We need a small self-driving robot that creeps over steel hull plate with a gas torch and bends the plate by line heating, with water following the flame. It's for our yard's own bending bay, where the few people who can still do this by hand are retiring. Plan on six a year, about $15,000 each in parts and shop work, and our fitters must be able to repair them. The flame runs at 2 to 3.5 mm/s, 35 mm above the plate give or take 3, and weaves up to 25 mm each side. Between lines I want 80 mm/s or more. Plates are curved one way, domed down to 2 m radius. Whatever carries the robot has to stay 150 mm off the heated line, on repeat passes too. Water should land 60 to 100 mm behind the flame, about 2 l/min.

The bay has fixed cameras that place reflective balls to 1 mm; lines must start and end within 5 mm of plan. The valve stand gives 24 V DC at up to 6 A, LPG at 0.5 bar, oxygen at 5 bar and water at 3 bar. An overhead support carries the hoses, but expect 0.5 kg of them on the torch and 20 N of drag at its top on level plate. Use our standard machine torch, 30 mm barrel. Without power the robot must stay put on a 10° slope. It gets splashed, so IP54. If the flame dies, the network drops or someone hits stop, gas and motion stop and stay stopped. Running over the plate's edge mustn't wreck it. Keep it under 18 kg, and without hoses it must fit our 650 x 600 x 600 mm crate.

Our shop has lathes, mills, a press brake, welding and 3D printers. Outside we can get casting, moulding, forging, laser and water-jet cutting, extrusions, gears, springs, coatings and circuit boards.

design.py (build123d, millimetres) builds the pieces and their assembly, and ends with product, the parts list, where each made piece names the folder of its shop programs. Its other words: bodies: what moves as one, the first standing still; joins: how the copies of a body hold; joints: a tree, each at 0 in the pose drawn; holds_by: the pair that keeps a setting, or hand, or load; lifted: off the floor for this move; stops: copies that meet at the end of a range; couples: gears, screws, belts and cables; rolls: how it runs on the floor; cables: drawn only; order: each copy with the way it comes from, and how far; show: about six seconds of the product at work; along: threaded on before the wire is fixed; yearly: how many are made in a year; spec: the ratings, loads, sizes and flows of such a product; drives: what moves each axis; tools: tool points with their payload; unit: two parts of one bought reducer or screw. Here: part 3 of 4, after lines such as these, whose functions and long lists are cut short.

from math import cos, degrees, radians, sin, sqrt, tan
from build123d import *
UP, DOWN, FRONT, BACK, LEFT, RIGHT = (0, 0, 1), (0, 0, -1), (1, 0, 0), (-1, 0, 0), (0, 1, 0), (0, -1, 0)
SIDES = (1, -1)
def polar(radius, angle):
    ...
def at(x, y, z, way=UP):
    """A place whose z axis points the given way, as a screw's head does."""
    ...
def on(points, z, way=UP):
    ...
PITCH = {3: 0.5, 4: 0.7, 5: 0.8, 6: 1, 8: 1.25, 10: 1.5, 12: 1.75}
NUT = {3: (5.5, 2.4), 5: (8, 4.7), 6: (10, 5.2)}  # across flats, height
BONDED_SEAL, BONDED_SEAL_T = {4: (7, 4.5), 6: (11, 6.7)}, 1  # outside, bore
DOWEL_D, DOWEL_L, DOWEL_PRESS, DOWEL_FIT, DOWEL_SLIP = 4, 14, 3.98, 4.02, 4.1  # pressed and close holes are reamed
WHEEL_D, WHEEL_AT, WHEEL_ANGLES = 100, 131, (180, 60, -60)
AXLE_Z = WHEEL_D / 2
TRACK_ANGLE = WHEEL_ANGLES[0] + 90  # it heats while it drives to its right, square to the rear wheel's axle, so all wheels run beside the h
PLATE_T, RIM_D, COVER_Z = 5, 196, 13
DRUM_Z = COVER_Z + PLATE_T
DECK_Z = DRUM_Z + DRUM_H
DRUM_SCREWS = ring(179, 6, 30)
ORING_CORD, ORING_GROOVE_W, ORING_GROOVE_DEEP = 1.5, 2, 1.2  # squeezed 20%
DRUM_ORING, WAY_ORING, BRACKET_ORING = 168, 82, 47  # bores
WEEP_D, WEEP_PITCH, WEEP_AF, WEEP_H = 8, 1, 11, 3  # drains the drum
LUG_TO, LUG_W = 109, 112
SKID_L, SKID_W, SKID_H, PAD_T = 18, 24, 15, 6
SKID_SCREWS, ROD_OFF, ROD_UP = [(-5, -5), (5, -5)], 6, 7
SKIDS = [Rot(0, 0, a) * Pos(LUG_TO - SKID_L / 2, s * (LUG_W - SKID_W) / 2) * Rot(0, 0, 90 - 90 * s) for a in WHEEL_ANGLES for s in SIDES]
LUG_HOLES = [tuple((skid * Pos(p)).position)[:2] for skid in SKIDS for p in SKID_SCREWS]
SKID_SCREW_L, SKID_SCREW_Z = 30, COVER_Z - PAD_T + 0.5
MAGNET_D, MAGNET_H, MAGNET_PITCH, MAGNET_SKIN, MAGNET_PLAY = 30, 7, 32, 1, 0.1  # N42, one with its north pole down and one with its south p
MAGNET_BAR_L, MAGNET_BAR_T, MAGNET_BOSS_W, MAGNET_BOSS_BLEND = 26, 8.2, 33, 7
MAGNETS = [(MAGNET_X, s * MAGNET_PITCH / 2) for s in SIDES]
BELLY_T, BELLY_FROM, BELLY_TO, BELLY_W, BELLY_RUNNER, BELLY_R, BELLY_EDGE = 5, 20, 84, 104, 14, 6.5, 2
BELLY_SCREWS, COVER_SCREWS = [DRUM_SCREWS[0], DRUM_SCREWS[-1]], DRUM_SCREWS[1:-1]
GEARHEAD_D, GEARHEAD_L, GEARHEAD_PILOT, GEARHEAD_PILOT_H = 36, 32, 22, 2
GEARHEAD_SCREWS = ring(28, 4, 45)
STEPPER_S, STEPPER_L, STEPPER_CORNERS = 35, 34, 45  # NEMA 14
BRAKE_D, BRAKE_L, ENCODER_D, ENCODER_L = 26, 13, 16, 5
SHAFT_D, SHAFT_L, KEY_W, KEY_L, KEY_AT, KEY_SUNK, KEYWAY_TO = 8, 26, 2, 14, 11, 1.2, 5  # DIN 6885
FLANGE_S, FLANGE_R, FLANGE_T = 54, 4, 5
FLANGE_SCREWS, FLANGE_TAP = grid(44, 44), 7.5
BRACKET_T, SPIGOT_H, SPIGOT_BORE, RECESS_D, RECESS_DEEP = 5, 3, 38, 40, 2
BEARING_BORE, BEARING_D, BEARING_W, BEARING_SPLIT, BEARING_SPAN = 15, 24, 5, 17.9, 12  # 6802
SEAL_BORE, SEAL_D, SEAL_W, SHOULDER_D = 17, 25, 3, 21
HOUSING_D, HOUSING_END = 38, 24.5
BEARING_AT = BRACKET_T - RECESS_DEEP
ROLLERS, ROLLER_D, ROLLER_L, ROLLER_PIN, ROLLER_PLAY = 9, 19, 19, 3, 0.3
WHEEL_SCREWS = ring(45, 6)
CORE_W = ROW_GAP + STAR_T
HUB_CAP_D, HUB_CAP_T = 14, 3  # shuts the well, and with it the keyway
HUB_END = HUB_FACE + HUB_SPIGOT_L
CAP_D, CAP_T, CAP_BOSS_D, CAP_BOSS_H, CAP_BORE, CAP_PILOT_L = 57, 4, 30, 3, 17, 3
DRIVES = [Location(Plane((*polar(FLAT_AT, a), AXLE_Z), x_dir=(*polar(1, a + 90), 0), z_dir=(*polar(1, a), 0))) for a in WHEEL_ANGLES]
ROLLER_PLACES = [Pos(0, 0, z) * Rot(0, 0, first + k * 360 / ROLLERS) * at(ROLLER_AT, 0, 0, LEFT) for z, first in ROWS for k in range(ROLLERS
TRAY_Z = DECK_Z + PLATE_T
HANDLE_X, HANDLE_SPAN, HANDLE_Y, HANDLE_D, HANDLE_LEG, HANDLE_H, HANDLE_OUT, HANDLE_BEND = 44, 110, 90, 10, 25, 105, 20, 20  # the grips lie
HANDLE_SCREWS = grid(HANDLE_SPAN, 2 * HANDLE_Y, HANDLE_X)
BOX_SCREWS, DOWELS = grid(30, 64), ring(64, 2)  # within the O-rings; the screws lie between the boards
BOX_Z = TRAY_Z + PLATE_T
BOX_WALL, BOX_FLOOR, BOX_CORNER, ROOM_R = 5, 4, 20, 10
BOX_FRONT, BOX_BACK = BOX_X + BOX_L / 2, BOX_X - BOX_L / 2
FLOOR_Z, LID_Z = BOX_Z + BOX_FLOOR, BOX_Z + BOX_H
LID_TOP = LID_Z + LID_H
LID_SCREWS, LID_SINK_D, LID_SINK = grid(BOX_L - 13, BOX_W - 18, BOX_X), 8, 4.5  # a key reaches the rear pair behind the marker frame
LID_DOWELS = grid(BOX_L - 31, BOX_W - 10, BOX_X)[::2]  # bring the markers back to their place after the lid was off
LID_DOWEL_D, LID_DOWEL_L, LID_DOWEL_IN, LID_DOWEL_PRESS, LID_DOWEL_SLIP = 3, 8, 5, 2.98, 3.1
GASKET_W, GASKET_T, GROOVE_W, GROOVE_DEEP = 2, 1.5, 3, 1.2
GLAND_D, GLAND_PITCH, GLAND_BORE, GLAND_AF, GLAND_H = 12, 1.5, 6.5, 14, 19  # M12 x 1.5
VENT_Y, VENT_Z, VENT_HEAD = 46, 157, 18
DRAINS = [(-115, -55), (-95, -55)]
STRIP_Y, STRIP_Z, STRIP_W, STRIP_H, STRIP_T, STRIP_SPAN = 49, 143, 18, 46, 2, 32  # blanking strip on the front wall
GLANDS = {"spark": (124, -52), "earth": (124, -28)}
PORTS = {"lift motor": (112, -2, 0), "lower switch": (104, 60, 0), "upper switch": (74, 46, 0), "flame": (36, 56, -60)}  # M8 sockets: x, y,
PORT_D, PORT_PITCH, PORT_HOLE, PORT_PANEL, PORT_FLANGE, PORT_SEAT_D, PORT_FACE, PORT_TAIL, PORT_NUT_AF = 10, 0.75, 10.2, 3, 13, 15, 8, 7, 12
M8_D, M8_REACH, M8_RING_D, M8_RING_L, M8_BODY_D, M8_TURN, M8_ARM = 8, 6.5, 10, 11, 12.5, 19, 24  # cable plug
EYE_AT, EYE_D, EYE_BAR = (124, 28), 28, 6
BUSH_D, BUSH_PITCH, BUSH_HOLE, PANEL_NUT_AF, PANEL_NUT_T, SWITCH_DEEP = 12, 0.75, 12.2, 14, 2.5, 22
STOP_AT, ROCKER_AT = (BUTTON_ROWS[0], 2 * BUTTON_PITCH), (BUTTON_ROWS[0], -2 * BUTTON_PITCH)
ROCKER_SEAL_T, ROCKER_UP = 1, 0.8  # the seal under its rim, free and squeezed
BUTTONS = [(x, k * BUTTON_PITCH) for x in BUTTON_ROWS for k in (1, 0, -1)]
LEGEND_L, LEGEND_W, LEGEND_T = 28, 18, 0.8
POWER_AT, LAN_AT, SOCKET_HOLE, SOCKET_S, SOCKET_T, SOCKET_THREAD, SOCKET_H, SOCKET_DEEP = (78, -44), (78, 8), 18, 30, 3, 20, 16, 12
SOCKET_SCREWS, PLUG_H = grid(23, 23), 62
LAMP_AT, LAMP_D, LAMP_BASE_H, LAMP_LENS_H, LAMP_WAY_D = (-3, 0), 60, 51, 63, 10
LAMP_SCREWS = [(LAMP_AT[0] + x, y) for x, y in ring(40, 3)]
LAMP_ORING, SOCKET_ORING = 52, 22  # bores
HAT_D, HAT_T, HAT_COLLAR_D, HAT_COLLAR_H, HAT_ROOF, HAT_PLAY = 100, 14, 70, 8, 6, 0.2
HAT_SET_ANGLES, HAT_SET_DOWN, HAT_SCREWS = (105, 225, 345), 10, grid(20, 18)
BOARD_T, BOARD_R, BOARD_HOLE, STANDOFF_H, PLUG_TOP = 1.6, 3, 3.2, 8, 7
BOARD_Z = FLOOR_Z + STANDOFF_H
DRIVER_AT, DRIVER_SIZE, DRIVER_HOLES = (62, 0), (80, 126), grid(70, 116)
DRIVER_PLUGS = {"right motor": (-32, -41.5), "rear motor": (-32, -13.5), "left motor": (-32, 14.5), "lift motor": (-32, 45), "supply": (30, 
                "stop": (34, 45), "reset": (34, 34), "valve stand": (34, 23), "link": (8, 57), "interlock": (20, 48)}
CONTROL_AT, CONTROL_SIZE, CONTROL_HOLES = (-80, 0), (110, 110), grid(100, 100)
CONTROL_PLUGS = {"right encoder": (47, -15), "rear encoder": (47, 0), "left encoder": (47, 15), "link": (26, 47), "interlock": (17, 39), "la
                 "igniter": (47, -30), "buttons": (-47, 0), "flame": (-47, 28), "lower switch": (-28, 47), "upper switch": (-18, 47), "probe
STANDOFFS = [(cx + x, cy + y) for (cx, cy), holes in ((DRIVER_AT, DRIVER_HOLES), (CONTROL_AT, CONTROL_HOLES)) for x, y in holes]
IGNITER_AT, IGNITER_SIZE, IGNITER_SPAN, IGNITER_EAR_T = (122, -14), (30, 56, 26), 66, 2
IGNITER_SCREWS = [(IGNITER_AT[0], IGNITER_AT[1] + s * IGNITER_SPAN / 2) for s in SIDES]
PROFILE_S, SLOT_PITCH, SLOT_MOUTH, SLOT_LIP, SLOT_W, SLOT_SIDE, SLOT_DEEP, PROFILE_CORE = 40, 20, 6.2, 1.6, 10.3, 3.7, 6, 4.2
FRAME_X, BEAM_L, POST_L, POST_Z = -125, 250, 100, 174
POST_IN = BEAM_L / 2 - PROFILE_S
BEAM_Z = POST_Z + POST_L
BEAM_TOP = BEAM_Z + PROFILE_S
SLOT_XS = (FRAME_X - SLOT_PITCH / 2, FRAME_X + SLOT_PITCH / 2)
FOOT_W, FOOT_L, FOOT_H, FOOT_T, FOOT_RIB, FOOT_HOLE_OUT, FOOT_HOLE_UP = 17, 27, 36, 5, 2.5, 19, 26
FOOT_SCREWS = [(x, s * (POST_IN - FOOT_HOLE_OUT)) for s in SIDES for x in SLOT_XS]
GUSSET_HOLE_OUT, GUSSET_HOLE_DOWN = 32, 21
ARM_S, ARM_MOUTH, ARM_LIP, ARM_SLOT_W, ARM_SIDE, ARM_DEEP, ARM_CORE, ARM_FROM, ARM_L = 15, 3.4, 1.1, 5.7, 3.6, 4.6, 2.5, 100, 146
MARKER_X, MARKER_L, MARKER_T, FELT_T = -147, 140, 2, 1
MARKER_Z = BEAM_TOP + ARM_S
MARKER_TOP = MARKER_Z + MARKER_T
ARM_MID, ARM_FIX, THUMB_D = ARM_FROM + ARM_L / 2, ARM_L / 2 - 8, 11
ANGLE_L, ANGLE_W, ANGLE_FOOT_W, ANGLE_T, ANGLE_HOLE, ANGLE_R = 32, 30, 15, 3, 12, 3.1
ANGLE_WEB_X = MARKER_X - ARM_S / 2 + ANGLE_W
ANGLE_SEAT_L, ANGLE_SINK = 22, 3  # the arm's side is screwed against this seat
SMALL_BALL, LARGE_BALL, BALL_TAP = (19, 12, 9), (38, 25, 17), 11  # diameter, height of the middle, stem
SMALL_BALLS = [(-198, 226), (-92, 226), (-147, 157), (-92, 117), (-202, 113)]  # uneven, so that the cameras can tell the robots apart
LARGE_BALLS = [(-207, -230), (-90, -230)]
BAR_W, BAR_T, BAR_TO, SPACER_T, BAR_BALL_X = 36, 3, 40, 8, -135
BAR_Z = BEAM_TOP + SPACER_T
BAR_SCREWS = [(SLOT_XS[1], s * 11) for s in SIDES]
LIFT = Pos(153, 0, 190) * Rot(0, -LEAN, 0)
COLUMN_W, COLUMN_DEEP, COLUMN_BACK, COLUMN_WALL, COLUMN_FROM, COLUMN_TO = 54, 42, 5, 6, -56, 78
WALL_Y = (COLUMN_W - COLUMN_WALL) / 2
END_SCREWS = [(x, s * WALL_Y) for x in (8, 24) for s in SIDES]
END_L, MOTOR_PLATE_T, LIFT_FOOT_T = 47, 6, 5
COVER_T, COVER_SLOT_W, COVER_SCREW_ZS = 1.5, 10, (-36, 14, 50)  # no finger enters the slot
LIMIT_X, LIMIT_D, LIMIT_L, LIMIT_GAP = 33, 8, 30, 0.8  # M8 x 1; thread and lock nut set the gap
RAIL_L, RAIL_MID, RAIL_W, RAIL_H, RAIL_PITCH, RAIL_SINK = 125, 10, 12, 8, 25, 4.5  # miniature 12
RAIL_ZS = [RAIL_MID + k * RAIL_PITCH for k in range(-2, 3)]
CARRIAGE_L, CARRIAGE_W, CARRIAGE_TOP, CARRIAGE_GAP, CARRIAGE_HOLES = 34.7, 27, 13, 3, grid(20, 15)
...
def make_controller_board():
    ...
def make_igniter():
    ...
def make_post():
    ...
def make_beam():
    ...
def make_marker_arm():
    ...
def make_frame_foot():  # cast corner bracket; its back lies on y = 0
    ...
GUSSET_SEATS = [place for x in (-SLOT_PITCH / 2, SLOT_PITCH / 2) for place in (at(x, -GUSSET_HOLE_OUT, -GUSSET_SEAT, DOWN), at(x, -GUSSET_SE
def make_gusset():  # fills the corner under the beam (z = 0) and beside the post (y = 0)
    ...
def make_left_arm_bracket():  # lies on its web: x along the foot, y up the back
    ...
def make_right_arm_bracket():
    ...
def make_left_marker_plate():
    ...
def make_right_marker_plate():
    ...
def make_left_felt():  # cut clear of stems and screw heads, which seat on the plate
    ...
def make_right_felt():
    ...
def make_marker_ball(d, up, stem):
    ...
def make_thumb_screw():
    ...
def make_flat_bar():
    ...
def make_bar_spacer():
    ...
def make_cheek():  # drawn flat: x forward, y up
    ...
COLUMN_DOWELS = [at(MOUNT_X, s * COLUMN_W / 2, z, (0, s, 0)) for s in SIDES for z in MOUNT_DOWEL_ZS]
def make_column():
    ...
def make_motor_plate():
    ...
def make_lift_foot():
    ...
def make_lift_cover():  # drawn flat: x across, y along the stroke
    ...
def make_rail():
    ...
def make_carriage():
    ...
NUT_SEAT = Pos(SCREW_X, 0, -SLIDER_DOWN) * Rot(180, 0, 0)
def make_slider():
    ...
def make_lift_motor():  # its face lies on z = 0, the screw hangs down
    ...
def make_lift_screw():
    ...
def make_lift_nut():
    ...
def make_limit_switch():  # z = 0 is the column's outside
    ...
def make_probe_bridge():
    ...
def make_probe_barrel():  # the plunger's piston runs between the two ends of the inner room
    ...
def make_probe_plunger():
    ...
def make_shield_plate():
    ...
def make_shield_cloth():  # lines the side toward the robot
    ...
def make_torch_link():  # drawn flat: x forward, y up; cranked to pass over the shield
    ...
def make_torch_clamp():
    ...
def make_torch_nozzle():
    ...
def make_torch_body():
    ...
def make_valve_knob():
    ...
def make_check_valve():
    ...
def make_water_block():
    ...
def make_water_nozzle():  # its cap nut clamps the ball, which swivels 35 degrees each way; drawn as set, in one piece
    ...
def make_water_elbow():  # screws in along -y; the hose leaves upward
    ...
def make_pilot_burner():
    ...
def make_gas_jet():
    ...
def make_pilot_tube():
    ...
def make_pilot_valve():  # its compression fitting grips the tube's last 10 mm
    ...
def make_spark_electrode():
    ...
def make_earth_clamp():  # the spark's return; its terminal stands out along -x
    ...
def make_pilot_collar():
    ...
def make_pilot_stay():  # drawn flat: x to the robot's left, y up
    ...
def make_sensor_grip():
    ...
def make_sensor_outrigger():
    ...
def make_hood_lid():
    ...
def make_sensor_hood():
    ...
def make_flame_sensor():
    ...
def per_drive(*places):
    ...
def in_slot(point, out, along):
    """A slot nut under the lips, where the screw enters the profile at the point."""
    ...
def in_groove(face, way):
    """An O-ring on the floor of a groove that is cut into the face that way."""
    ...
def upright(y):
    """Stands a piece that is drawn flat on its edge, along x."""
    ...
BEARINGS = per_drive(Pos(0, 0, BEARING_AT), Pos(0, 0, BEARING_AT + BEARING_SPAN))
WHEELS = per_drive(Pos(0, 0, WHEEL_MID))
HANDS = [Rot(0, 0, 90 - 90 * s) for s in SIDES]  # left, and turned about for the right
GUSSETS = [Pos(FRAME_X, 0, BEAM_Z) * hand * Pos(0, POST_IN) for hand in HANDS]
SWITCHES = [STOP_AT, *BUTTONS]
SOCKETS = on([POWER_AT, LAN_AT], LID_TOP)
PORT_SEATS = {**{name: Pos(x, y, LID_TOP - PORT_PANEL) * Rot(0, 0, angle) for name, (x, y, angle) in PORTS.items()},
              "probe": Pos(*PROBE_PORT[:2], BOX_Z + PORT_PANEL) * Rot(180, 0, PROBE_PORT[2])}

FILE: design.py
MOTOR_PORT, *SENSOR_PORTS = PORT_SEATS.values()
PLUGGED = Pos(0, 0, PORT_FACE - M8_REACH)
ARM_SIDE_SCREWS = [at(MARKER_X + ARM_S / 2, s * (ARM_FROM + ANGLE_SEAT_L / 2), BEAM_TOP + ARM_S / 2, FRONT) for s in SIDES]
HAT = Pos(*LAMP_AT, BAR_Z)
RAIL = LIFT * Pos(COLUMN_BACK, 0, 0)
LIFT_NUT = SLIDER * NUT_SEAT
LIFT_MOTOR = LIFT * Pos(SCREW_X, 0, MOTOR_Z)
LIMITS = [LIFT * at(LIMIT_X, COLUMN_W / 2, z, LEFT) for z in LIMIT_ZS]
ELBOW = TORCH * Pos(WATER_X, CLAMP_W / 2, CLAMP_Z - WATER_H / 2)
SPRAY = TORCH * Pos(WATER_X, 0, WATER_Z)
JET = PILOT * at(0, TUBE_OFF, BURNER_ROOM_L, DOWN)
ELECTRODE = PILOT * Pos(0, ELECTRODE_OFF, BURNER_L + BURNER_HEAD_L)
EARTH_CLAMP = TUBE_END * Pos(0, 0, -28)
CHEEK_SEATS = [at(BOX_FRONT - BOX_WALL, s * CHEEK_Y, z, BACK) for s in SIDES for z in CHEEK_WALL_ZS]
HOOD = SENSOR * Pos(SENSOR_OUT, 0)
INLETS = [TORCH * Pos(-INLET_X, 0, TORCH_TOP), TUBE_END * Pos(0, 0, NEEDLE_H), TORCH * Pos(INLET_X, 0, TORCH_TOP)]  # torch gas, pilot gas, oxygen

if __name__ == "__main__":
    cap = {size: make_cap_screw(*size) for size in ((3, 6), (3, 8), (3, 10), (3, 12), (3, 16), (4, 8), (4, 10), (4, 12), (4, 16), (4, 25), (4, 30), (4, 35), (5, 14), (5, 25))}
    button = {size: make_button_screw(*size) for size in ((3, 6), (3, SKID_SCREW_L), (4, 8), (4, 10), (4, 12))}
    sunk = {size: make_countersunk_screw(*size) for size in ((3, 8), (4, 12), (4, 16))}
    grub = {size: make_set_screw(*size) for size in ((3, 5), (4, 4), (4, 20))}
    o_ring = {bore: make_o_ring(bore) for bore in (DRUM_ORING, WAY_ORING, BRACKET_ORING, LAMP_ORING, SOCKET_ORING)}
    bonded = {d: make_ring(*size, BONDED_SEAL_T) for d, size in BONDED_SEAL.items()}
    nut_m3, lock_nut, washer, spacer = make_nut(3, *NUT[3]), make_lock_nut(), make_ring(12, 4.3, 1), make_ring(SHIELD_SPACER_D, 4.3, CLOTH_T)
    dowel, link_dowel, lid_dowel = make_pin(DOWEL_D, DOWEL_L, 0.4), make_pin(DOWEL_D, LINK_DOWEL_L, 0.4), make_pin(LID_DOWEL_D, LID_DOWEL_L, 0.3)
    skid_block, skid_pad, guard_rod, magnet = make_skid_block(), make_skid_pad(), make_guard_rod(), make_pin(MAGNET_D, MAGNET_H, 0.15)
    gear_motor, motor_shaft, key, motor_bracket, housing = make_gear_motor(), make_gear_motor_shaft(), make_key(), make_motor_bracket(), make_bearing_housing()
    inner_ring, outer_ring, seal, hub = make_bearing_inner_ring(), make_bearing_outer_ring(), make_shaft_seal(), make_wheel_hub()
    inner_spacer, outer_spacer, hub_cap = make_inner_spacer(), make_outer_spacer(), make_hub_cap()
    omni_wheel, roller, wheel_cap, handle, standoff = make_omni_wheel(), make_roller(), make_wheel_cap(), make_handle(), make_standoff()
    gland, drain, vent, push_button, legend = make_gland(), make_drain_plug(), make_vent_plug(), make_push_button(), make_legend_plate()
    panel_nut, socket, plug = make_nut(BUSH_D, PANEL_NUT_AF, PANEL_NUT_T), make_socket(), make_plug()
    port_socket, port_nut, angled_plug = make_port_socket(), make_nut(PORT_D, PORT_NUT_AF, PANEL_NUT_T), make_port_plug(90)
    post, foot, gusset, slot_nut, arm = make_post(), make_frame_foot(), make_gusset(), make_slot_nut(), make_marker_arm()
    small_ball, large_ball, thumb_screw = make_marker_ball(*SMALL_BALL), make_marker_ball(*LARGE_BALL), make_thumb_screw()
    cheek, limit_switch, link, knob, check_valve = make_cheek(), make_limit_switch(), make_torch_link(), make_valve_knob(), make_check_valve()
    assembly = Compound(children=[
        Pos(0, 0, DRUM_Z) * make_drum(),  # Drum-1
        Pos(0, 0, COVER_Z) * make_bottom_cover(),  # Bottom cover-1
        Pos(0, 0, DECK_Z) * make_deck(),  # Deck-1
        *[place * o_ring[DRUM_ORING] for place in (in_groove(DRUM_Z, -1), in_groove(DECK_Z, 1))],  # Drum O-ring
        *[place * o_ring[WAY_ORING] for place in (in_groove(TRAY_Z, -1), in_groove(BOX_Z, 1))],  # Cable way O-ring
        *[place * sunk[4, 12] for place in on(COVER_SCREWS, COVER_Z, DOWN) + on(DRUM_SCREWS, TRAY_Z)],  # Drum screw
        at(0, 0, COVER_Z, DOWN) * make_drum_drain(),  # Drum drain-1
        Pos(0, 0, COVER_Z - BELLY_T) * make_belly_skid(),  # Belly skid-1
        *[place * sunk[4, 16] for place in on(BELLY_SCREWS, COVER_Z - BELLY_T, DOWN)],  # Belly skid screw
        *[Pos(0, 0, DRUM_Z) * skid * skid_block for skid in SKIDS],  # Skid block
        *[Pos(0, 0, COVER_Z - PAD_T) * skid * skid_pad for skid in SKIDS[2:]],  # Skid pad
        Pos(0, 0, COVER_Z - MAGNET_BAR_T) * make_magnet_bar(),  # Magnet bar-1
        *[place * magnet for place in on(MAGNETS, COVER_Z - MAGNET_BAR_T + MAGNET_SKIN)],  # Traction magnet
        *[place * button[3, SKID_SCREW_L] for place in on(LUG_HOLES, SKID_SCREW_Z + SKID_SCREW_L)],  # Skid screw
        *[place * nut_m3 for place in on(LUG_HOLES, DRUM_Z + SKID_H)],  # Skid nut
        *[at(-LUG_TO, s * ((LUG_W - SKID_W) / 2 + ROD_OFF), DRUM_Z + ROD_UP, BACK) * guard_rod for s in SIDES],  # Guard rod
        *[Pos(0, 0, DRUM_Z + SKID_H) * skid * Pos(0, ROD_OFF) * grub[4, 4] for skid in SKIDS[:2]],  # Guard rod set screw
        *[drive * gear_motor for drive in DRIVES],  # Gear motor
        *[drive * motor_shaft for drive in DRIVES],  # Gear motor shaft
        *[drive * key for drive in DRIVES],  # Key
        *[drive * motor_bracket for drive in DRIVES],  # Motor bracket
        *[place * o_ring[BRACKET_ORING] for place in per_drive(in_groove(0, 1), in_groove(BRACKET_T, -1))],  # Bracket O-ring
        *[place * sunk[3, 8] for place in per_drive(*on(GEARHEAD_SCREWS, BEARING_AT))],  # Gearhead screw
        *[drive * housing for drive in DRIVES],  # Bearing housing
        *[place * outer_ring for place in BEARINGS],  # Bearing outer ring
        *[place * inner_ring for place in BEARINGS],  # Bearing inner ring
        *[place * outer_spacer for place in per_drive(Pos(0, 0, BEARING_AT + BEARING_W))],  # Outer spacer
        *[place * inner_spacer for place in per_drive(Pos(0, 0, BEARING_AT + BEARING_W))],  # Inner spacer
        *[place * seal for place in per_drive(Pos(0, 0, HOUSING_END - SEAL_W))],  # Shaft seal
        *[drive * hub for drive in DRIVES],  # Wheel hub
        *[place * washer for place in per_drive(Pos(0, 0, SHAFT_L))],  # Hub washer
        *[place * cap[4, 8] for place in per_drive(Pos(0, 0, SHAFT_L + 1))],  # Hub screw
        *[place * hub_cap for place in per_drive(Pos(0, 0, HUB_END - HUB_CAP_T))],  # Hub cap
        *[place * cap[4, 16] for place in per_drive(*on(FLANGE_SCREWS, BRACKET_T + FLANGE_T))],  # Housing screw
        *[wheel * omni_wheel for wheel in WHEELS],  # Omni wheel
        *[wheel * place * roller for wheel in WHEELS for place in ROLLER_PLACES],  # Roller
        *[wheel * Pos(0, 0, CORE_W / 2) * wheel_cap for wheel in WHEELS],  # Wheel cap
        *[wheel * place * cap[4, 35] for wheel in WHEELS for place in on(WHEEL_SCREWS, CORE_W / 2 + CAP_T)],  # Wheel screw
        *[place * dowel for place in on(DOWELS, DECK_Z)],  # Dowel
        Pos(0, 0, TRAY_Z) * make_handle_plate(),  # Handle plate-1
        *[Pos(HANDLE_X, 0, BOX_Z) * hand * Pos(0, HANDLE_Y) * handle for hand in HANDS],  # Handle
        *[place * sunk[4, 12] for place in on(HANDLE_SCREWS, TRAY_Z, DOWN)],  # Handle screw
        Pos(0, 0, BOX_Z) * make_box(),  # Box-1
        *[place * cap[5, 14] for place in on(BOX_SCREWS, FLOOR_Z)],  # Box screw
        *[at(BOX_BACK, s * VENT_Y, VENT_Z, BACK) * vent for s in SIDES],  # Vent plug
        *[place * drain for place in on(DRAINS, BOX_Z, DOWN)],  # Drain plug
        Plane.YZ.offset(BOX_FRONT).location * Pos(STRIP_Y, STRIP_Z) * make_blanking_strip(),  # Blanking strip-1
        *[place * Pos(0, 0, STRIP_T) * button[3, 6] for place in STRIP_SCREWS],  # Blanking strip screw
        *[place * gland for place in on(GLANDS.values(), LID_TOP)],  # Cable gland
        MOTOR_PORT * port_socket,  # Motor socket-1
        *[seat * port_socket for seat in SENSOR_PORTS],  # Sensor socket
        *[seat * Pos(0, 0, PORT_PANEL) * port_nut for seat in PORT_SEATS.values()],  # Socket nut
        MOTOR_PORT * PLUGGED * make_port_plug(0),  # Motor plug-1
        *[seat * PLUGGED * angled_plug for seat in SENSOR_PORTS],  # Sensor plug
        *[place * standoff for place in on(STANDOFFS, FLOOR_Z)],  # Standoff
        Pos(*DRIVER_AT, BOARD_Z) * make_driver_board(),  # Driver board-1
        Pos(*CONTROL_AT, BOARD_Z) * make_controller_board(),  # Controller board-1
        *[place * cap[3, 6] for place in on(STANDOFFS, BOARD_Z + BOARD_T)],  # Board screw
        Pos(*IGNITER_AT, FLOOR_Z) * make_igniter(),  # Igniter-1
        *[place * cap[3, 6] for place in on(IGNITER_SCREWS, FLOOR_Z + IGNITER_EAR_T)],  # Igniter screw
        Pos(0, 0, LID_Z - GROOVE_DEEP) * make_lid_gasket(),  # Lid gasket-1
        *[place * lid_dowel for place in on(LID_DOWELS, LID_Z - LID_DOWEL_IN)],  # Lid dowel
        Pos(0, 0, LID_Z) * make_lid(),  # Lid-1
        *[place * cap[4, 35] for place in on(LID_SCREWS, LID_TOP - LID_SINK)],  # Lid screw
        *[place * legend for place in on(SWITCHES, LID_TOP)],  # Legend plate
        Pos(*STOP_AT, LID_TOP + LEGEND_T) * make_stop_button(),  # Stop button-1
        *[place * push_button for place in on(BUTTONS, LID_TOP + LEGEND_T)],  # Push button
        Pos(*ROCKER_AT, LID_TOP) * make_rocker_seal(),  # Main switch seal-1
        Pos(*ROCKER_AT, LID_TOP + ROCKER_UP) * make_rocker_switch(),  # Main switch-1
        *[place * panel_nut for place in on(SWITCHES, LID_TOP - BOX_FLOOR - PANEL_NUT_T)],  # Panel nut
        *[Pos(*point) * in_groove(LID_TOP, -1) * o_ring[SOCKET_ORING] for point in (POWER_AT, LAN_AT)],  # Socket O-ring
        SOCKETS[0] * socket,  # Supply socket-1
        SOCKETS[1] * socket,  # Network socket-1
        *[seat * place * cap[3, 8] for seat in SOCKETS for place in on(SOCKET_SCREWS, SOCKET_T)],  # Socket screw
        SOCKETS[0] * plug,  # Supply plug-1
        SOCKETS[1] * plug,  # Network plug-1
        Pos(*EYE_AT, LID_TOP) * bonded[6],  # Eye bolt seal-1
        Pos(*EYE_AT, LID_TOP + BONDED_SEAL_T) * make_eye_bolt(),  # Eye bolt-1
        Pos(*EYE_AT, LID_TOP - BOX_FLOOR - NUT[6][1]) * make_nut(6, *NUT[6]),  # Eye nut-1
        Pos(*LAMP_AT) * in_groove(LID_TOP, -1) * o_ring[LAMP_ORING],  # Lamp O-ring-1
        Pos(*LAMP_AT, LID_TOP) * make_lamp_base(),  # Lamp base-1
        Pos(*LAMP_AT, LID_TOP + LAMP_BASE_H) * make_lamp_lens(),  # Lamp lens-1
        *[place * cap[4, 12] for place in on(LAMP_SCREWS, LID_TOP - BOX_FLOOR, DOWN)],  # Lamp screw
        HAT * make_lamp_cap(),  # Lamp cap-1
        *[HAT * place * grub[4, 20] for place in radial(HAT_D / 2, HAT_SET_ANGLES, -HAT_SET_DOWN)],  # Lamp cap set screw
        *[Pos(x, 0, LID_TOP) * hand * Pos(0, POST_IN) * foot for hand in HANDS for x in SLOT_XS],  # Frame foot

        *[place * cap[4, 12] for place in on(FOOT_SCREWS, LID_TOP + FOOT_T)],  # Foot screw
        *[Pos(FRAME_X, s * (POST_IN + PROFILE_S / 2), POST_Z) * post for s in SIDES],  # Post
        at(FRAME_X, -BEAM_L / 2, BEAM_Z + PROFILE_S / 2, LEFT) * make_beam(),  # Beam-1
        *[place * gusset for place in GUSSETS],  # Gusset
        *[place * seat * cap[4, 10] for seats in (GUSSET_SEATS[::2], GUSSET_SEATS[1::2]) for place in GUSSETS for seat in seats],  # Gusset screw
        *[at(x, s * (POST_IN - FOOT_T), LID_TOP + FOOT_HOLE_UP, (0, -s, 0)) * cap[4, 10] for s in SIDES for x in SLOT_XS],  # Post screw
        *[in_slot((x, s * POST_IN, z), (0, -s, 0), UP) * slot_nut for s in SIDES for z in (LID_TOP + FOOT_HOLE_UP, BEAM_Z - GUSSET_HOLE_DOWN) for x in SLOT_XS],  # Post nut
        *[in_slot((x, s * (POST_IN - GUSSET_HOLE_OUT), BEAM_Z), DOWN, LEFT) * slot_nut for s in SIDES for x in SLOT_XS],  # Gusset nut
        *[in_slot((x, y, BEAM_TOP), UP, LEFT) * slot_nut for s, bar in zip(SIDES, BAR_SCREWS) for x, y in (bar, (SLOT_XS[0], s * (ARM_FROM - ANGLE_HOLE)))],  # Beam nut
        *[Location(Plane((MARKER_X, s * ARM_FROM, BEAM_TOP + ARM_S / 2), x_dir=UP, z_dir=(0, s, 0))) * arm for s in SIDES],  # Marker arm
        Location(Plane((ANGLE_WEB_X, ARM_FROM, BEAM_TOP), x_dir=RIGHT, z_dir=BACK)) * make_left_arm_bracket(),  # Left arm bracket-1
        Location(Plane((ANGLE_WEB_X, -ARM_FROM, BEAM_TOP), x_dir=RIGHT, z_dir=BACK)) * make_right_arm_bracket(),  # Right arm bracket-1
        *[at(MARKER_X, s * (ARM_FROM - ANGLE_T), BEAM_TOP + ARM_S / 2, (0, -s, 0)) * cap[3, 10] for s in SIDES],  # Arm screw
        *[place * Pos(0, 0, ANGLE_W - ARM_S - ANGLE_SINK) * cap[3, 16] for place in ARM_SIDE_SCREWS],  # Arm side screw
        *[Location(Plane(place.position, x_dir=LEFT, z_dir=BACK)) * Pos(0, 0, ARM_LIP) * nut_m3 for place in ARM_SIDE_SCREWS],  # Arm side nut
        *[Pos(SLOT_XS[0], s * (ARM_FROM - ANGLE_HOLE), BEAM_TOP + ANGLE_T) * button[4, 8] for s in SIDES],  # Arm bracket screw
        *[Pos(MARKER_X, s * (ARM_MID - end * ARM_FIX), MARKER_Z - ARM_LIP - NUT[3][1]) * Rot(0, 0, 30) * nut_m3 for s in SIDES for end in SIDES],  # Arm nut
        Pos(0, 0, MARKER_Z) * make_left_marker_plate(),  # Left marker plate-1
        Pos(0, 0, MARKER_Z) * make_right_marker_plate(),  # Right marker plate-1
        Pos(0, 0, MARKER_TOP) * make_left_felt(),  # Left felt-1
        Pos(0, 0, MARKER_TOP) * make_right_felt(),  # Right felt-1
        *[Pos(MARKER_X, s * ARM_MID - ARM_FIX, MARKER_TOP) * thumb_screw for s in SIDES],  # Thumb screw
        *[Pos(MARKER_X, s * ARM_MID + ARM_FIX, MARKER_TOP) * button[3, 6] for s in SIDES],  # Marker plate screw
        *[place * small_ball for place in on(SMALL_BALLS, MARKER_TOP)],  # Small marker
        *[place * large_ball for place in on(LARGE_BALLS, MARKER_TOP) + [Pos(BAR_BALL_X, 0, BAR_Z + BAR_T)]],  # Large marker
        *[place * button[4, 12] for place in on(SMALL_BALLS + LARGE_BALLS, MARKER_Z, DOWN) + [at(BAR_BALL_X, 0, BAR_Z, DOWN)]],  # Marker screw
        Pos(0, 0, BEAM_TOP) * make_bar_spacer(),  # Bar spacer-1
        Pos(0, 0, BAR_Z) * make_flat_bar(),  # Flat bar-1
        *[place * cap[4, 16] for place in on(BAR_SCREWS, BAR_Z + BAR_T)],  # Bar screw
        *[HAT * place * cap[4, 8] for place in on(HAT_SCREWS, BAR_T)],  # Lamp cap screw
        *[upright(s * CHEEK_Y) * cheek for s in SIDES],  # Cheek
        *[seat * bonded[4] for seat in CHEEK_SEATS],  # Cheek screw seal
        *[seat * Pos(0, 0, BONDED_SEAL_T) * cap[4, 12] for seat in CHEEK_SEATS],  # Cheek screw
        LIFT * make_column(),  # Column-1
        *[LIFT * place * Pos(0, 0, -COLUMN_WALL) * dowel for place in COLUMN_DOWELS],  # Column dowel
        *[at(x, s * (CHEEK_Y + CHEEK_T / 2), z, (0, s, 0)) * cap[5, 14] for s in SIDES for x, z in MOUNTS],  # Column screw
        LIFT * Pos(0, 0, COLUMN_FROM - LIFT_FOOT_T) * make_lift_foot(),  # Lift foot-1
        LIFT * Pos(0, 0, COLUMN_TO) * make_motor_plate(),  # Motor plate-1
        *[LIFT * place * cap[3, 10] for place in on(END_SCREWS, COLUMN_FROM - LIFT_FOOT_T, DOWN)],  # Lift foot screw
        *[LIFT * place * cap[3, 12] for place in on(END_SCREWS, MOTOR_Z)],  # Motor plate screw
        RAIL * Pos(0, 0, RAIL_MID) * make_rail(),  # Rail-1
        *[RAIL * at(RAIL_H - RAIL_SINK, 0, z, FRONT) * cap[3, 8] for z in RAIL_ZS],  # Rail screw
        RAIL * Pos(0, 0, SLIDER_Z) * make_carriage(),  # Carriage-1
        SLIDER * make_slider(),  # Slider-1
        *[SLIDER * at(SLIDER_BACK + SLIDER_SEAT, y, z, FRONT) * cap[3, 8] for y, z in CARRIAGE_HOLES],  # Slider screw
        LIFT_MOTOR * make_lift_motor(),  # Lift motor-1
        *[LIFT * place * cap[3, 6] for place in on(NEMA_SCREWS, COLUMN_TO + NEMA_SINK, DOWN)],  # Lift motor screw
        LIFT_MOTOR * make_lift_screw(),  # Lead screw-1
        LIFT_NUT * make_lift_nut(),  # Lead nut-1
        *[LIFT_NUT * place * cap[3, 10] for place in on(NUT_SCREWS, NUT_FLANGE_T)],  # Lead nut screw
        *[place * limit_switch for place in LIMITS],  # Limit switch
        LIFT * Plane.YZ.offset(COLUMN_DEEP).location * make_lift_cover(),  # Lift cover-1
        *[LIFT * at(COLUMN_DEEP + COVER_T, s * WALL_Y, z, FRONT) * button[3, 6] for s in SIDES for z in COVER_SCREW_ZS],  # Lift cover screw
        Pos(PROBE_X, 0, BRIDGE_Z) * make_probe_bridge(),  # Probe bridge-1
        *[at(x, s * (CHEEK_Y + CHEEK_T / 2), z, (0, s, 0)) * cap[4, 16] for s in SIDES for x, z in BRIDGE_SCREWS],  # Bridge screw
        Pos(PROBE_X, 0) * make_probe_barrel(),  # Probe barrel-1
        Pos(PROBE_X, 0) * make_probe_plunger(),  # Probe plunger-1
        SHIELD * make_shield_cloth(),  # Shield cloth-1
        SHIELD * Pos(0, 0, CLOTH_T) * make_shield_plate(),  # Shield plate-1
        *[SHIELD * place * spacer for place in on(SHIELD_SCREWS, 0)],  # Shield spacer
        *[SHIELD * place * button[4, 10] for place in on(SHIELD_SCREWS, CLOTH_T + SHIELD_T)],  # Shield screw
        *[upright(s * (TONGUE_W + LINK_T) / 2) * link for s in SIDES],  # Torch link
        *[at(x, -LINK_DOWEL_L / 2, z, LEFT) * link_dowel for x, z in LINK_DOWELS],  # Link dowel
        *[at(x, -TONGUE_W / 2 - LINK_T, z, RIGHT) * cap[5, 25] for x, z in LINK_BOLTS],  # Link bolt
        *[at(x, TONGUE_W / 2 + LINK_T, z, LEFT) * lock_nut for x, z in LINK_BOLTS],  # Link nut
        TORCH * Pos(0, 0, CLAMP_Z) * make_torch_clamp(),  # Torch clamp-1
        *[TORCH * at(CLAMP_SCREW_X, EAR_W / 2, CLAMP_Z + z, LEFT) * cap[4, 16] for z in CLAMP_SCREW_ZS],  # Torch clamp screw
        TORCH * make_torch_body(),  # Torch body-1
        TORCH * Pos(0, 0, STAND_OFF) * make_torch_nozzle(),  # Torch nozzle-1
        *[TORCH * at(x, KNOB_Y, z, LEFT) * knob for x, z in ((-INLET_X, VALVE_Z), (OXYGEN_X, OXYGEN_Z))],  # Torch knob
        *[place * check_valve for place in INLETS[:2]],  # Gas check valve
        INLETS[2] * check_valve,  # Oxygen check valve-1
        TORCH * Pos(0, 0, WATER_Z) * make_water_block(),  # Water block-1
        *[TORCH * place * cap[4, 25] for place in on(WATER_SCREWS, WATER_Z, DOWN)],  # Water block screw
        ELBOW * make_water_elbow(),  # Water elbow-1
        SPRAY * make_water_nozzle(),  # Water nozzle-1
        Plane.YZ.offset(TORCH_X + CLAMP_FRONT).location * make_pilot_stay(),  # Pilot stay-1
        *[TORCH * at(CLAMP_FRONT + STAY_T, y, z, FRONT) * cap[4, 12] for y, z in STAY_HOLES],  # Stay screw
        PILOT * Pos(0, 0, COLLAR_Z) * make_pilot_collar(),  # Pilot collar-1
        PILOT * at(-COLLAR_W / 2, COLLAR_SCREW_Y, COLLAR_Z + COLLAR_T / 2, BACK) * cap[4, 25],  # Pilot collar screw-1
        PILOT * make_pilot_burner(),  # Pilot burner-1
        JET * make_gas_jet(),  # Gas jet-1
        TUBE * make_pilot_tube(),  # Pilot tube-1
        EARTH_CLAMP * make_earth_clamp(),  # Earth clamp-1
        TUBE_END * make_pilot_valve(),  # Pilot valve-1
        TUBE_END * at(0, 11, NEEDLE_KNOB_Z, LEFT) * knob,  # Pilot knob-1
        ELECTRODE * make_spark_electrode(),  # Spark electrode-1
        SENSOR * Pos(0, 0, OUTRIGGER_T) * make_sensor_grip(),  # Sensor grip-1
        SENSOR * at(GRIP_SCREW_X, GRIP_W / 2, OUTRIGGER_T + GRIP_T / 2, LEFT) * cap[4, 30],  # Sensor grip screw-1
        SENSOR * make_sensor_outrigger(),  # Sensor outrigger-1
        *[SENSOR * place * cap[4, 12] for place in on(GRIP_HOLES, 0, DOWN)],  # Outrigger screw
        HOOD * make_hood_lid(),  # Hood lid-1
        *[HOOD * place * button[4, 8] for place in on(HOOD_SCREWS, OUTRIGGER_T)],  # Hood lid screw
        HOOD * Pos(0, 0, -HOOD_ROOF) * make_sensor_hood(),  # Sensor hood-1
        *[HOOD * place * grub[3, 5] for place in radial(HOOD_LID_D / 2, HOOD_SET_ANGLES, -HOOD_SET_DOWN)],  # Hood set screw
        HOOD * make_flame_sensor(),  # Flame sensor-1
    ])


# ======== Product
def copies(name, first, last=None):
    """Copies 1 to first of a piece, or first to last."""
    return [f"{name}-{k}" for k in (range(first, last + 1) if last else range(1, first + 1))]


def nth(name, count, k):
    """The k-th set of count copies."""
    return copies(name, k * count + 1, (k + 1) * count)


def spot(place, x=0, y=0, z=0):
    return [round(v, 3) for v in (place * Pos(x, y, z)).position]


def heading(place, way=UP):
    return [round(v, 6) for v in (place * Pos(way)).position - place.position]


def thread(male, d, start, end, pitch=None):
    return {"male": male, "d": d, "pitch": pitch or PITCH[d], "from": list(start), "to": list(end)}


def stud(d, z0, z1, pitch=None):
    return thread(True, d, (0, 0, z0), (0, 0, z1), pitch)


def bores(d, points, z0, z1, pitch=None):
    return [thread(False, d, (x, y, z0), (x, y, z1), pitch) for x, y in points]


def made(name, material, finish, **more):
    return {name: {"folder": name.lower().replace(" ", "_"), "material": material, "finish": finish, **more}}


def bought(name, material, finish, grams, *threads):
    return {"bought": name, "material": material, "finish": finish, "grams": grams, **({"threads": list(threads)} if threads else {})}


def standard(size, *names):
    return {name: {"bought": size, "finish": "stainless steel", "material": "stainless steel 304"} for name in names}


def put(names, way=None, travel=45):
    return {"put": [names] if isinstance(names, str) else names, **({"from": list(way), "travel": travel} if way else {})}


def group(name, way, travel, *steps):
    return [{"group": name, "steps": list(steps)}, put("@" + name, way, travel)]


def cable(d, finish, *corners, radius=None):
    """A cable through (body, point) corners, each rounded; a point alone lies on the body of the one before."""
    bodies, points = [], []
    for corner in corners:
        body, point = corner if isinstance(corner[0], str) else (bodies[-1] if bodies else "base", corner)
        bodies.append(body)
        points.append(Vector(*point))
    legs = [b - a for a, b in zip(points, points[1:])]
    wanted = [0, *[(radius or 4 * d) * tan(radians(a.get_angle(b) / 2)) for a, b in zip(legs, legs[1:])], 0]
    room = [min(1, leg.length / max(a + b, 1e-6)) for leg, a, b in zip(legs, wanted, wanted[1:])]
    stops = [(bodies[0], points[0], legs[0])]
    for k in range(1, len(legs)):
        reach = wanted[k] * min(room[k - 1], room[k])
        stops += [(bodies[k], points[k] - legs[k - 1].normalized() * reach, legs[k - 1]), (bodies[k], points[k] + legs[k].normalized() * reach, legs[k])]
    stops.append((bodies[-1], points[-1], legs[-1]))
    stops = [stop for k, stop in enumerate(stops) if k in (0, len(stops) - 1) or min((stop[1] - stops[j][1]).length for j in (k - 1, -1)) > 1]
    return {"d": d, "finish": finish, "through": [[body, [round(v, 2) for v in point], [round(v, 4) for v in way.normalized()]] for body, point, way in stops]}


def down_to(board, name, level, dx=0, dy=0):
    """The last corners of a lead that comes along at the level and drops into its plug on a board."""
    (cx, cy), (x, y) = (DRIVER_AT, DRIVER_PLUGS[name]) if board == "driver" else (CONTROL_AT, CONTROL_PLUGS[name])
    return [(cx + x + dx, cy + y + dy, z) for z in (level, BOARD_Z + BOARD_T + PLUG_TOP)]


def from_panel(point, deep, level):
    return (*point, LID_TOP - deep), (*point, level)


def through_gland(name, level, outside):
    return (*GLANDS[name], outside), (*GLANDS[name], level)


def from_plug(name, run):
    """The first corners of a lead that leaves an angled plug."""
    return [spot(PORT_SEATS[name] * PLUGGED, M8_ARM + x, 0, M8_TURN) for x in (0, run)]


def from_port(name, level):
    """The first corners of a lead that leaves the back of a socket for the level."""
    x, y, z = spot(PORT_SEATS[name], z=-PORT_TAIL)
    return (x, y, z), (x, y, level)


def stepped(place, finish, *steps):
    """A fitting in a hose, from its steps as (diameter, start, end)."""
    return [cable(d, finish, ("torch", spot(place, z=start)), spot(place, z=end)) for d, start, end in steps]


def rolled(distance):
    """The wheels' turn for a run along the heated line; the rear wheel rolls straight beside it."""
    return {"roll": distance, **{f"{name} wheel": round(degrees(distance * sin(radians(angle - TRACK_ANGLE)) / AXLE_Z)) for name, angle in zip(WHEEL_NAMES[1:], WHEEL_ANGLES[1:])}}


ALU, SHEET_ALU, STAINLESS = "aluminium 6061-T6", "aluminium 5052-H32", "stainless steel 304"
BLACK, DARK, DULL, BRIGHT, OFF_WHITE = "#1c1b1a anodised", "#35322f anodised", "#7c7a70 anodised", "aluminium", "#d2d0bf paint"
GEAR_MOTOR = "closed-loop stepper gear motor NEMA 14, 24 V 1 A, planetary gearbox 27:1, 3 N m, spring-applied brake 0.06 N m, 1000-line encoder"
LIFT_UNIT = "lead screw stepper motor 17 x 40, 24 V 1.7 A, Tr8 x 2, 140 long, IP54"
RAIL_UNIT = "profile rail and carriage miniature 12, standard, 125 long, 2.84 kN"
OMNI = "double omni wheel 100 x 38, 18 rollers on bearings, 20 kg"
LAMP = "LED signal tower 60 mm, one green tier, 24 V 2 W, IP54"
PROBE = "spring-return linear position sensor M12, 20 mm stroke, 15 N spring, 3.3 V, with ball transfer foot"
TORCH_UNIT = "machine heating torch for oxygen and LPG, barrel 30 mm"
NEEDLE = "gas needle valve with 8 mm compression fitting"
WHEEL_NAMES = ("rear", "left", "right")
ALL_ROLLERS = [(k * len(ROLLER_PLACES) + n, f"{name} wheel", WHEELS[k] * place) for k, name in enumerate(WHEEL_NAMES) for n, place in enumerate(ROLLER_PLACES, 1)]
ON_AXIS = [(0, 0)]
OUT = [heading(drive) for drive in DRIVES]
IN = [heading(drive, DOWN) for drive in DRIVES]
LIFT_UP, LIFT_DOWN, LIFT_FRONT = heading(LIFT), heading(LIFT, DOWN), heading(LIFT, FRONT)
INWARD = (RIGHT, LEFT)
OUTWARD = (LEFT, RIGHT)


def drive_steps(k):
    n = k + 1
    inner_bearing, outer_bearing = (put([f"Bearing outer ring-{b}", f"Bearing inner ring-{b}"], IN[k], 25) for b in (2 * n - 1, 2 * n))
    return [
        *group(f"{WHEEL_NAMES[k]} drive", OUT[k], 90,
               put([f"Gear motor-{n}", f"Gear motor shaft-{n}"]), put(f"Motor bracket-{n}", OUT[k]), put(nth("Gearhead screw", 4, k), OUT[k]), put(f"Key-{n}", UP, 10),
               put(f"Bracket O-ring-{2 * n - 1}", IN[k], 85), put(f"Bracket O-ring-{2 * n}", OUT[k], 30),
               *group(f"{WHEEL_NAMES[k]} spindle", OUT[k], 40,
                      put(f"Bearing housing-{n}"), outer_bearing, put(f"Shaft seal-{n}", OUT[k], 20), put(f"Wheel hub-{n}", OUT[k], 30),
                      put([f"Inner spacer-{n}", f"Outer spacer-{n}"], IN[k], 20), inner_bearing),
               put(f"Hub washer-{n}", OUT[k], 20), put(f"Hub screw-{n}", OUT[k], 30), put(f"Hub cap-{n}", OUT[k], 10)),
        put(nth("Housing screw", 4, k), OUT[k], 40)]


def wheel_steps(k):
    return [put([f"Omni wheel-{k + 1}", *nth("Roller", 2 * ROLLERS, k)], OUT[k]), put(f"Wheel cap-{k + 1}", OUT[k], 20), put(nth("Wheel screw", 6, k), OUT[k])]


def marker_steps(k, side, balls, screws):
    return [
        *group(f"{side.lower()} arm", UP, 30, put(f"Marker arm-{k + 1}"), put(f"Arm nut-{2 * k + 1}", INWARD[k], 20), put(f"Arm nut-{2 * k + 2}", OUTWARD[k], 20),
               put(f"Arm side nut-{k + 1}", INWARD[k], 20), put(f"{side} arm bracket-1", INWARD[k], 30), put(f"Arm side screw-{k + 1}", FRONT, 25), put(f"Arm screw-{k + 1}", INWARD[k], 40)),
        put(f"Arm bracket screw-{k + 1}", UP, 30),
        *group(f"{side.lower()} markers", UP, 30, put(f"{side} marker plate-1"), put(f"{side} felt-1", UP, 10), put(balls, UP, 20), put(screws, DOWN, 20)),
        put([f"Thumb screw-{k + 1}", f"Marker plate screw-{k + 1}"], UP, 20)]


def drum_leads(k):
    name, angle, motor_back = WHEEL_NAMES[k], WHEEL_ANGLES[k], -GEARHEAD_L - STEPPER_L
    motor, encoder = spot(DRIVES[k], 0, STEPPER_S / 2 + 2.5, motor_back + 6), spot(DRIVES[k], 0, ENCODER_D / 2 + 2.5, motor_back - BRAKE_L - ENCODER_L / 2)
    outer, inner = polar(13, angle), polar(6, angle)
    return [cable(4, "black rubber", motor, (*motor[:2], motor[2] + 7), (*outer, DECK_Z - 1), (*outer, 148), *down_to("driver", f"{name} motor", 148)),
            cable(3, "grey plastic", encoder, (*encoder[:2], encoder[2] + 8), (*inner, DECK_Z - 5), (*inner, 158), *down_to("control", f"{name} encoder", 158))]


def switch_lead(k):
    name, start = ("lower switch", "upper switch")[k], spot(LIMITS[k], z=SLIDER_W / 2 + LIMIT_GAP - COLUMN_W / 2 + LIMIT_L)
    between = ([(start[0], PORTS[name][1], start[2]), (start[0], PORTS[name][1], 205)], [(start[0], 62, start[2]), (116, 52, start[2])])[k]
    return [cable(3.5, "black rubber", start, *between, *from_plug(name, (45, 16)[k])[::-1]),
            cable(3, "black rubber", *from_port(name, 178), (10, 62 - 5 * k, 153), (-40, 62 - 5 * k, 178), *down_to("control", name, 164 - 5 * k))]


JACK = (CONTROL_AT[0] + CONTROL_PLUGS["lan"][0], CONTROL_AT[1] + CONTROL_PLUGS["lan"][1], BOARD_Z + BOARD_T + 10)
IGNITER_TOP = FLOOR_Z + IGNITER_SIZE[2]
ARRESTOR = at(350, -25, 534, FRONT)
SLEEVE = [(84, -14, 322), (108, 0, 344), (185, 40, 336), (295, 76, 324), (452, 80, 392), (503, 60, 460)]
TIE_TAILS = [((152, 22, 322), (148, 20, 402)), ((166, 29, 322), (161, 20, 398))]

product = {
    "name": "Line-heating robot",
    "yearly": 6,
    "pieces": {
        **made("Drum", ALU, BLACK), **made("Bottom cover", STAINLESS, "#1c1b1a paint"), **made("Deck", ALU, BLACK),
        **made("Skid block", ALU, BLACK), **made("Skid pad", STAINLESS, "#4a4038 steel"), **made("Guard rod", "stainless steel 303", "#8a7460 steel"),
        **made("Belly skid", ALU, BLACK), **made("Magnet bar", "stainless steel 303", "#4a4038 steel"),
        **made("Inner spacer", "stainless steel 303", "stainless steel"), **made("Outer spacer", "stainless steel 303", "stainless steel"),
        **made("Motor bracket", ALU, DARK), **made("Bearing housing", ALU, DARK), **made("Wheel hub", "stainless steel 303", "stainless steel"), **made("Wheel cap", ALU, DULL),
        **made("Handle plate", ALU, BRIGHT), **made("Handle", STAINLESS, "stainless steel"), **made("Box", ALU, OFF_WHITE), **made("Lid", ALU, OFF_WHITE), **made("Lid gasket", "silicone", "grey rubber"),
        **made("Legend plate", SHEET_ALU, BRIGHT), **made("Blanking strip", SHEET_ALU, BLACK), **made("Lamp cap", ALU, DARK),
        **made("Driver board", "FR4", "green"), **made("Controller board", "FR4", "green"),

        **made("Post", "aluminium 6063-T6", BRIGHT), **made("Beam", "aluminium 6063-T6", BRIGHT), **made("Marker arm", "aluminium 6063-T6", BRIGHT),
        **made("Gusset", "PA12", "#33322c plastic"), **made("Left arm bracket", ALU, BRIGHT), **made("Right arm bracket", ALU, BRIGHT),
        **made("Flat bar", ALU, BRIGHT), **made("Bar spacer", ALU, BRIGHT),
        **made("Left marker plate", SHEET_ALU, BRIGHT), **made("Right marker plate", SHEET_ALU, BRIGHT), **made("Left felt", "felt", "#23201f felt"), **made("Right felt", "felt", "#23201f felt"),
        **made("Cheek", ALU, BLACK), **made("Column", ALU, BLACK), **made("Motor plate", ALU, BLACK), **made("Lift foot", ALU, BLACK), **made("Lift cover", SHEET_ALU, BLACK),
        **made("Slider", ALU, BLACK), **made("Probe bridge", ALU, BLACK), **made("Shield plate", "stainless spring steel 301", "stainless steel"),
        **made("Shield cloth", "fabric", "#b5ae98 fabric"),  # woven silica cloth
        **made("Torch link", ALU, BLACK), **made("Torch clamp", ALU, BLACK), **made("Water block", ALU, BLACK), **made("Pilot stay", ALU, BLACK), **made("Pilot collar", ALU, BLACK),
        **made("Pilot burner", STAINLESS, "#2f2b28 steel"), **made("Pilot tube", STAINLESS, "#2f2b28 steel"),
        **made("Sensor grip", ALU, BLACK), **made("Sensor outrigger", ALU, DULL), **made("Hood lid", ALU, DARK), **made("Sensor hood", ALU, DULL),
        **standard("ISO4762 M3x6", "Board screw", "Igniter screw", "Lift motor screw"), **standard("ISO4762 M3x8", "Socket screw", "Rail screw", "Slider screw"),
        **standard("ISO4762 M3x10", "Arm screw", "Lift foot screw", "Lead nut screw"), **standard("ISO4762 M3x12", "Motor plate screw"), **standard("ISO4762 M3x16", "Arm side screw"),
        **standard("ISO4762 M4x8", "Hub screw", "Lamp cap screw"), **standard("ISO4762 M4x10", "Gusset screw", "Post screw"),
        **standard("ISO4762 M4x12", "Foot screw", "Cheek screw", "Lamp screw", "Stay screw", "Outrigger screw"),
        **standard("ISO4762 M4x16", "Housing screw", "Bar screw", "Bridge screw", "Torch clamp screw"),
        **standard("ISO4762 M4x25", "Water block screw", "Pilot collar screw"), **standard("ISO4762 M4x30", "Sensor grip screw"), **standard("ISO4762 M4x35", "Wheel screw", "Lid screw"),
        **standard("ISO4762 M5x14", "Box screw", "Column screw"), **standard("ISO4762 M5x25", "Link bolt"),
        **standard("ISO7380 M3x6", "Lift cover screw", "Blanking strip screw"), **standard(f"ISO7380 M3x{SKID_SCREW_L}", "Skid screw"),
        **standard("ISO7380 M4x8", "Arm bracket screw", "Hood lid screw"), **standard("ISO7380 M4x10", "Shield screw"),
        **standard("ISO7380 M4x12", "Marker screw"), **standard("ISO4026 M4x4", "Guard rod set screw"),
        **standard("ISO10642 M3x8", "Gearhead screw"), **standard("ISO10642 M4x12", "Drum screw", "Handle screw"), **standard("ISO10642 M4x16", "Belly skid screw"),
        **standard("ISO4026 M3x5", "Hood set screw"), **standard("ISO4026 M4x20", "Lamp cap set screw"),
        **standard(f"ISO2338 {DOWEL_D}x{DOWEL_L}", "Dowel", "Column dowel"), **standard(f"ISO2338 {DOWEL_D}x{LINK_DOWEL_L}", "Link dowel"),
        **standard(f"ISO2338 {LID_DOWEL_D}x{LID_DOWEL_L}", "Lid dowel"), "Traction magnet": {"bought": f"MAGNET {MAGNET_D}x{MAGNET_H}"},
        **standard("ISO4032 M3", "Arm nut", "Arm side nut", "Skid nut"), **standard("ISO7040 M5", "Link nut"), **standard("ISO4032 M6", "Eye nut"),
        "Marker plate screw": {"bought": "ISO7380 M3x6", "finish": "blackened steel", "material": STAINLESS},
        "Hub washer": bought("large washer ISO 7093 M4, A2", STAINLESS, "stainless steel", 0.8),
        **dict.fromkeys(("Post nut", "Gusset nut", "Beam nut"), bought("hammer nut for profile 20, slot 6, M4, steel", "mild steel", "zinc steel", 1.2, *bores(4, ON_AXIS, 1.3, -3.1))),
        **dict.fromkeys(("Bearing outer ring", "Bearing inner ring"), {"bought": "BEARING 6802"}),
        **{name: {"bought": f"ORING {bore}x{ORING_CORD}", "material": "rubber FKM"}
           for name, bore in (("Drum O-ring", DRUM_ORING), ("Cable way O-ring", WAY_ORING), ("Bracket O-ring", BRACKET_ORING), ("Lamp O-ring", LAMP_ORING), ("Socket O-ring", SOCKET_ORING))},
        "Cheek screw seal": bought("bonded seal M4, 4.5 x 7 x 1, nitrile", "mild steel", "zinc steel", 0.15),
        "Eye bolt seal": bought("bonded seal M6, 6.7 x 11 x 1, nitrile", "mild steel", "zinc steel", 0.35),
        "Shield spacer": bought("aluminium round spacer M4 x 3, plain, outside 8", "aluminium", BRIGHT, 0.3),
        "Earth clamp": bought("earthing clamp for 8 mm tube, with screw terminal", "brass", "#5a4a38 metal", 8),
        "Shaft seal": bought("radial shaft seal 17 x 25 x 3, FKM", "rubber FKM", "#4a2c20 rubber", 1.5),
        "Hub cap": bought("sealing end cap 14 x 3, rubber covered", "rubber NBR", "black rubber", 0.6),
        "Drum drain": bought("breather drain plug M8 x 1, sintered, IP65", "brass", "nickel", 4, stud(WEEP_D, 0, -PLATE_T, WEEP_PITCH)),
        "Key": bought("parallel key DIN 6885 A 2 x 2 x 14", "steel C45", "steel", 0.4),
        "Gear motor": bought(GEAR_MOTOR, "steel", "dark grey paint", 430, *bores(3, GEARHEAD_SCREWS, 0, -6)),
        "Gear motor shaft": bought(GEAR_MOTOR, "stainless steel 420", "ground steel", 14, *bores(4, ON_AXIS, SHAFT_L, SHAFT_L - 8)),
        "Omni wheel": bought(OMNI, "aluminium", "#7d7b74 metal", 185), "Roller": bought(OMNI, "polyurethane on PA6", "#2b2a28 plastic", 5.8),
        "Vent plug": bought("pressure vent plug M12 x 1.5, IP67", "PA6", "black plastic", 3, stud(GLAND_D, 0, -BOX_WALL - 2, GLAND_PITCH)),
        "Drain plug": bought("drain plug M12 x 1.5, IP66", "brass", "nickel", 14, stud(GLAND_D, 0, -BOX_FLOOR, GLAND_PITCH)),
        "Cable gland": bought("brass cable gland M12 x 1.5, cable 3 to 6.5 mm, IP68", "brass", "nickel", 15, stud(GLAND_D, 0, -BOX_FLOOR - 2, GLAND_PITCH)),
        "Standoff": bought("hexagon standoff M3 x 8, male and female", "brass", "nickel", 1.5, stud(3, 0, -BOX_FLOOR), *bores(3, ON_AXIS, STANDOFF_H, STANDOFF_H - 6)),
        "Igniter": bought("spark igniter module 24 V 5 W, 15 kV", "PBT", "black plastic", 85),
        "Stop button": bought("emergency stop button 12 mm, latching, 1 NC, 24 V 1 A, IP65", "PA6", "#b3221c plastic", 10, stud(BUSH_D, 0, -10, BUSH_PITCH)),
        "Push button": bought("push button 12 mm, 1 NO, 24 V 0.5 A, IP65", "PA6", "black plastic", 6, stud(BUSH_D, 0, -10, BUSH_PITCH)),
        "Main switch": bought("sealed rocker switch, cut-out 30 x 11, 1-pole, 24 V 10 A, IP65", "PA6", "black plastic", 9),
        "Main switch seal": bought("panel seal for a rocker switch, cut-out 30 x 11", "silicone", "black rubber", 0.3),
        **{f"{use} socket": bought(f"circular connector M8 A, {pins} pins, panel, rear mount, IP67, 3 A", "brass", "nickel", 5.8, stud(PORT_D, 0, PORT_FACE, PORT_PITCH),
                                   *bores(M8_D, ON_AXIS, PORT_FACE, PORT_FACE - M8_REACH - 0.5, 1)) for use, pins in (("Motor", 4), ("Sensor", 3))},
        **{f"{use} plug": bought(f"circular cable plug M8 A, {kind}, IP67, 3 A", "PA6", "black plastic", 6, stud(M8_D, 0, M8_REACH, 1))
           for use, kind in (("Motor", "4 pins, straight"), ("Sensor", "3 pins, angled"))},
        "Socket nut": bought("panel nut M10 x 0.75", "brass", "nickel", 1, *bores(PORT_D, ON_AXIS, 0, PANEL_NUT_T, PORT_PITCH)),
        "Panel nut": bought("panel nut M12 x 0.75", "brass", "nickel", 1.2, *bores(BUSH_D, ON_AXIS, 0, PANEL_NUT_T, BUSH_PITCH)),
        "Supply socket": bought("flange socket, keyed, 4 poles, 24 V 10 A, IP67", "aluminium", "black paint", 24, stud(SOCKET_THREAD, SOCKET_T, SOCKET_H, 1)),
        "Network socket": bought("flange socket, keyed, 8 poles, Ethernet, IP67", "aluminium", "black paint", 24, stud(SOCKET_THREAD, SOCKET_T, SOCKET_H, 1)),
        "Supply plug": bought("cable plug, keyed, 4 poles, 24 V 10 A, IP67", "aluminium", "#17352b paint", 42, *bores(SOCKET_THREAD, ON_AXIS, 8, SOCKET_H, 1)),
        "Network plug": bought("cable plug, keyed, 8 poles, Ethernet, IP67", "aluminium", "#17352b paint", 42, *bores(SOCKET_THREAD, ON_AXIS, 8, SOCKET_H, 1)),
        "Eye bolt": bought("small eye bolt M6, stainless A2", STAINLESS, "stainless steel", 24, stud(6, 0, -12)),
        "Lamp base": bought(LAMP, "ABS", "#e4dfc8 plastic", 120, *bores(4, [(x - LAMP_AT[0], y) for x, y in LAMP_SCREWS], 0, 10)), "Lamp lens": bought(LAMP, "PC", "#20f5b4 plastic", 50),
        "Frame foot": bought("corner bracket for profile 20, 27 x 36", "aluminium A380", BRIGHT, 16),
        "Thumb screw": bought("knurled thumb screw M3 x 6, red head", STAINLESS, "#8e1620 plastic", 1.5, stud(3, 0, -6)),
        "Small marker": bought("reflective marker ball 19 mm, M4", "PA6", "#a9a8a6 plastic", 4, *bores(4, ON_AXIS, 0, BALL_TAP)),
        "Large marker": bought("reflective marker ball 38 mm, M4", "PA6", "#a9a8a6 plastic", 18, *bores(4, ON_AXIS, 0, BALL_TAP)),
        "Rail": bought(RAIL_UNIT, "stainless steel 420", "ground steel", 81),
        "Carriage": bought(RAIL_UNIT, "stainless steel 420", "ground steel", 34, *[thread(False, 3, (CARRIAGE_TOP, y, z), (CARRIAGE_TOP - 3.5, y, z)) for y, z in CARRIAGE_HOLES]),
        "Lift motor": bought(LIFT_UNIT, "laminated steel", "black paint", 274, *bores(3, [(x - SCREW_X, y) for x, y in NEMA_SCREWS], 0, 4.5)),
        "Lead screw": bought(LIFT_UNIT, STAINLESS, "rolled steel", 57), "Lead nut": bought(LIFT_UNIT, "brass", "brass", 14),
        "Limit switch": bought("inductive limit switch M8 x 1, senses all metals at 2 mm, 24 V, NPN, IP67", "brass", "nickel", 12, stud(LIMIT_D, 0, SLIDER_W / 2 + LIMIT_GAP - COLUMN_W / 2, 1)),
        "Probe barrel": bought(PROBE, STAINLESS, "stainless steel", 40, stud(PROBE_D, BRIDGE_Z, PROBE_TO, 1)), "Probe plunger": bought(PROBE, STAINLESS, "stainless steel", 60),
        "Torch body": bought(TORCH_UNIT, "brass", "#8f897a metal", 560, *bores(UNION_D, [(s * INLET_X, 0) for s in SIDES], TORCH_TOP, TORCH_TOP - UNION_L - 1, UNION_PITCH)),
        "Torch nozzle": bought(TORCH_UNIT, "copper", "blackened steel", 150), "Torch knob": bought(TORCH_UNIT, "brass", "chrome", 25),
        "Gas check valve": bought("check valve for LPG, M12 x 1 union, with hose ferrule", "brass", "brass", 40, stud(UNION_D, 0, -UNION_L, UNION_PITCH)),  # fuel unions are left-handed
        "Oxygen check valve": bought("check valve for oxygen, M12 x 1 union, with hose ferrule", "brass", "nickel", 40, stud(UNION_D, 0, -UNION_L, UNION_PITCH)),
        "Water elbow": bought("adjustable hose elbow M12 x 1.5 with O-ring, for 20 mm hose", "brass", "nickel", 70, thread(True, GLAND_D, (0, 0, 0), (0, -ELBOW_IN, 0), GLAND_PITCH)),
        "Water nozzle": bought("swivel ball jet nozzle M10 x 1, orifice 1.6 mm", "brass", "nickel", 14, stud(SPRAY_THREAD, 0, SPRAY_IN, SPRAY_PITCH)),
        "Gas jet": bought("gas jet M5, 0.30 mm", "brass", "brass", 1.27, stud(JET_THREAD, 0, -JET_IN)),
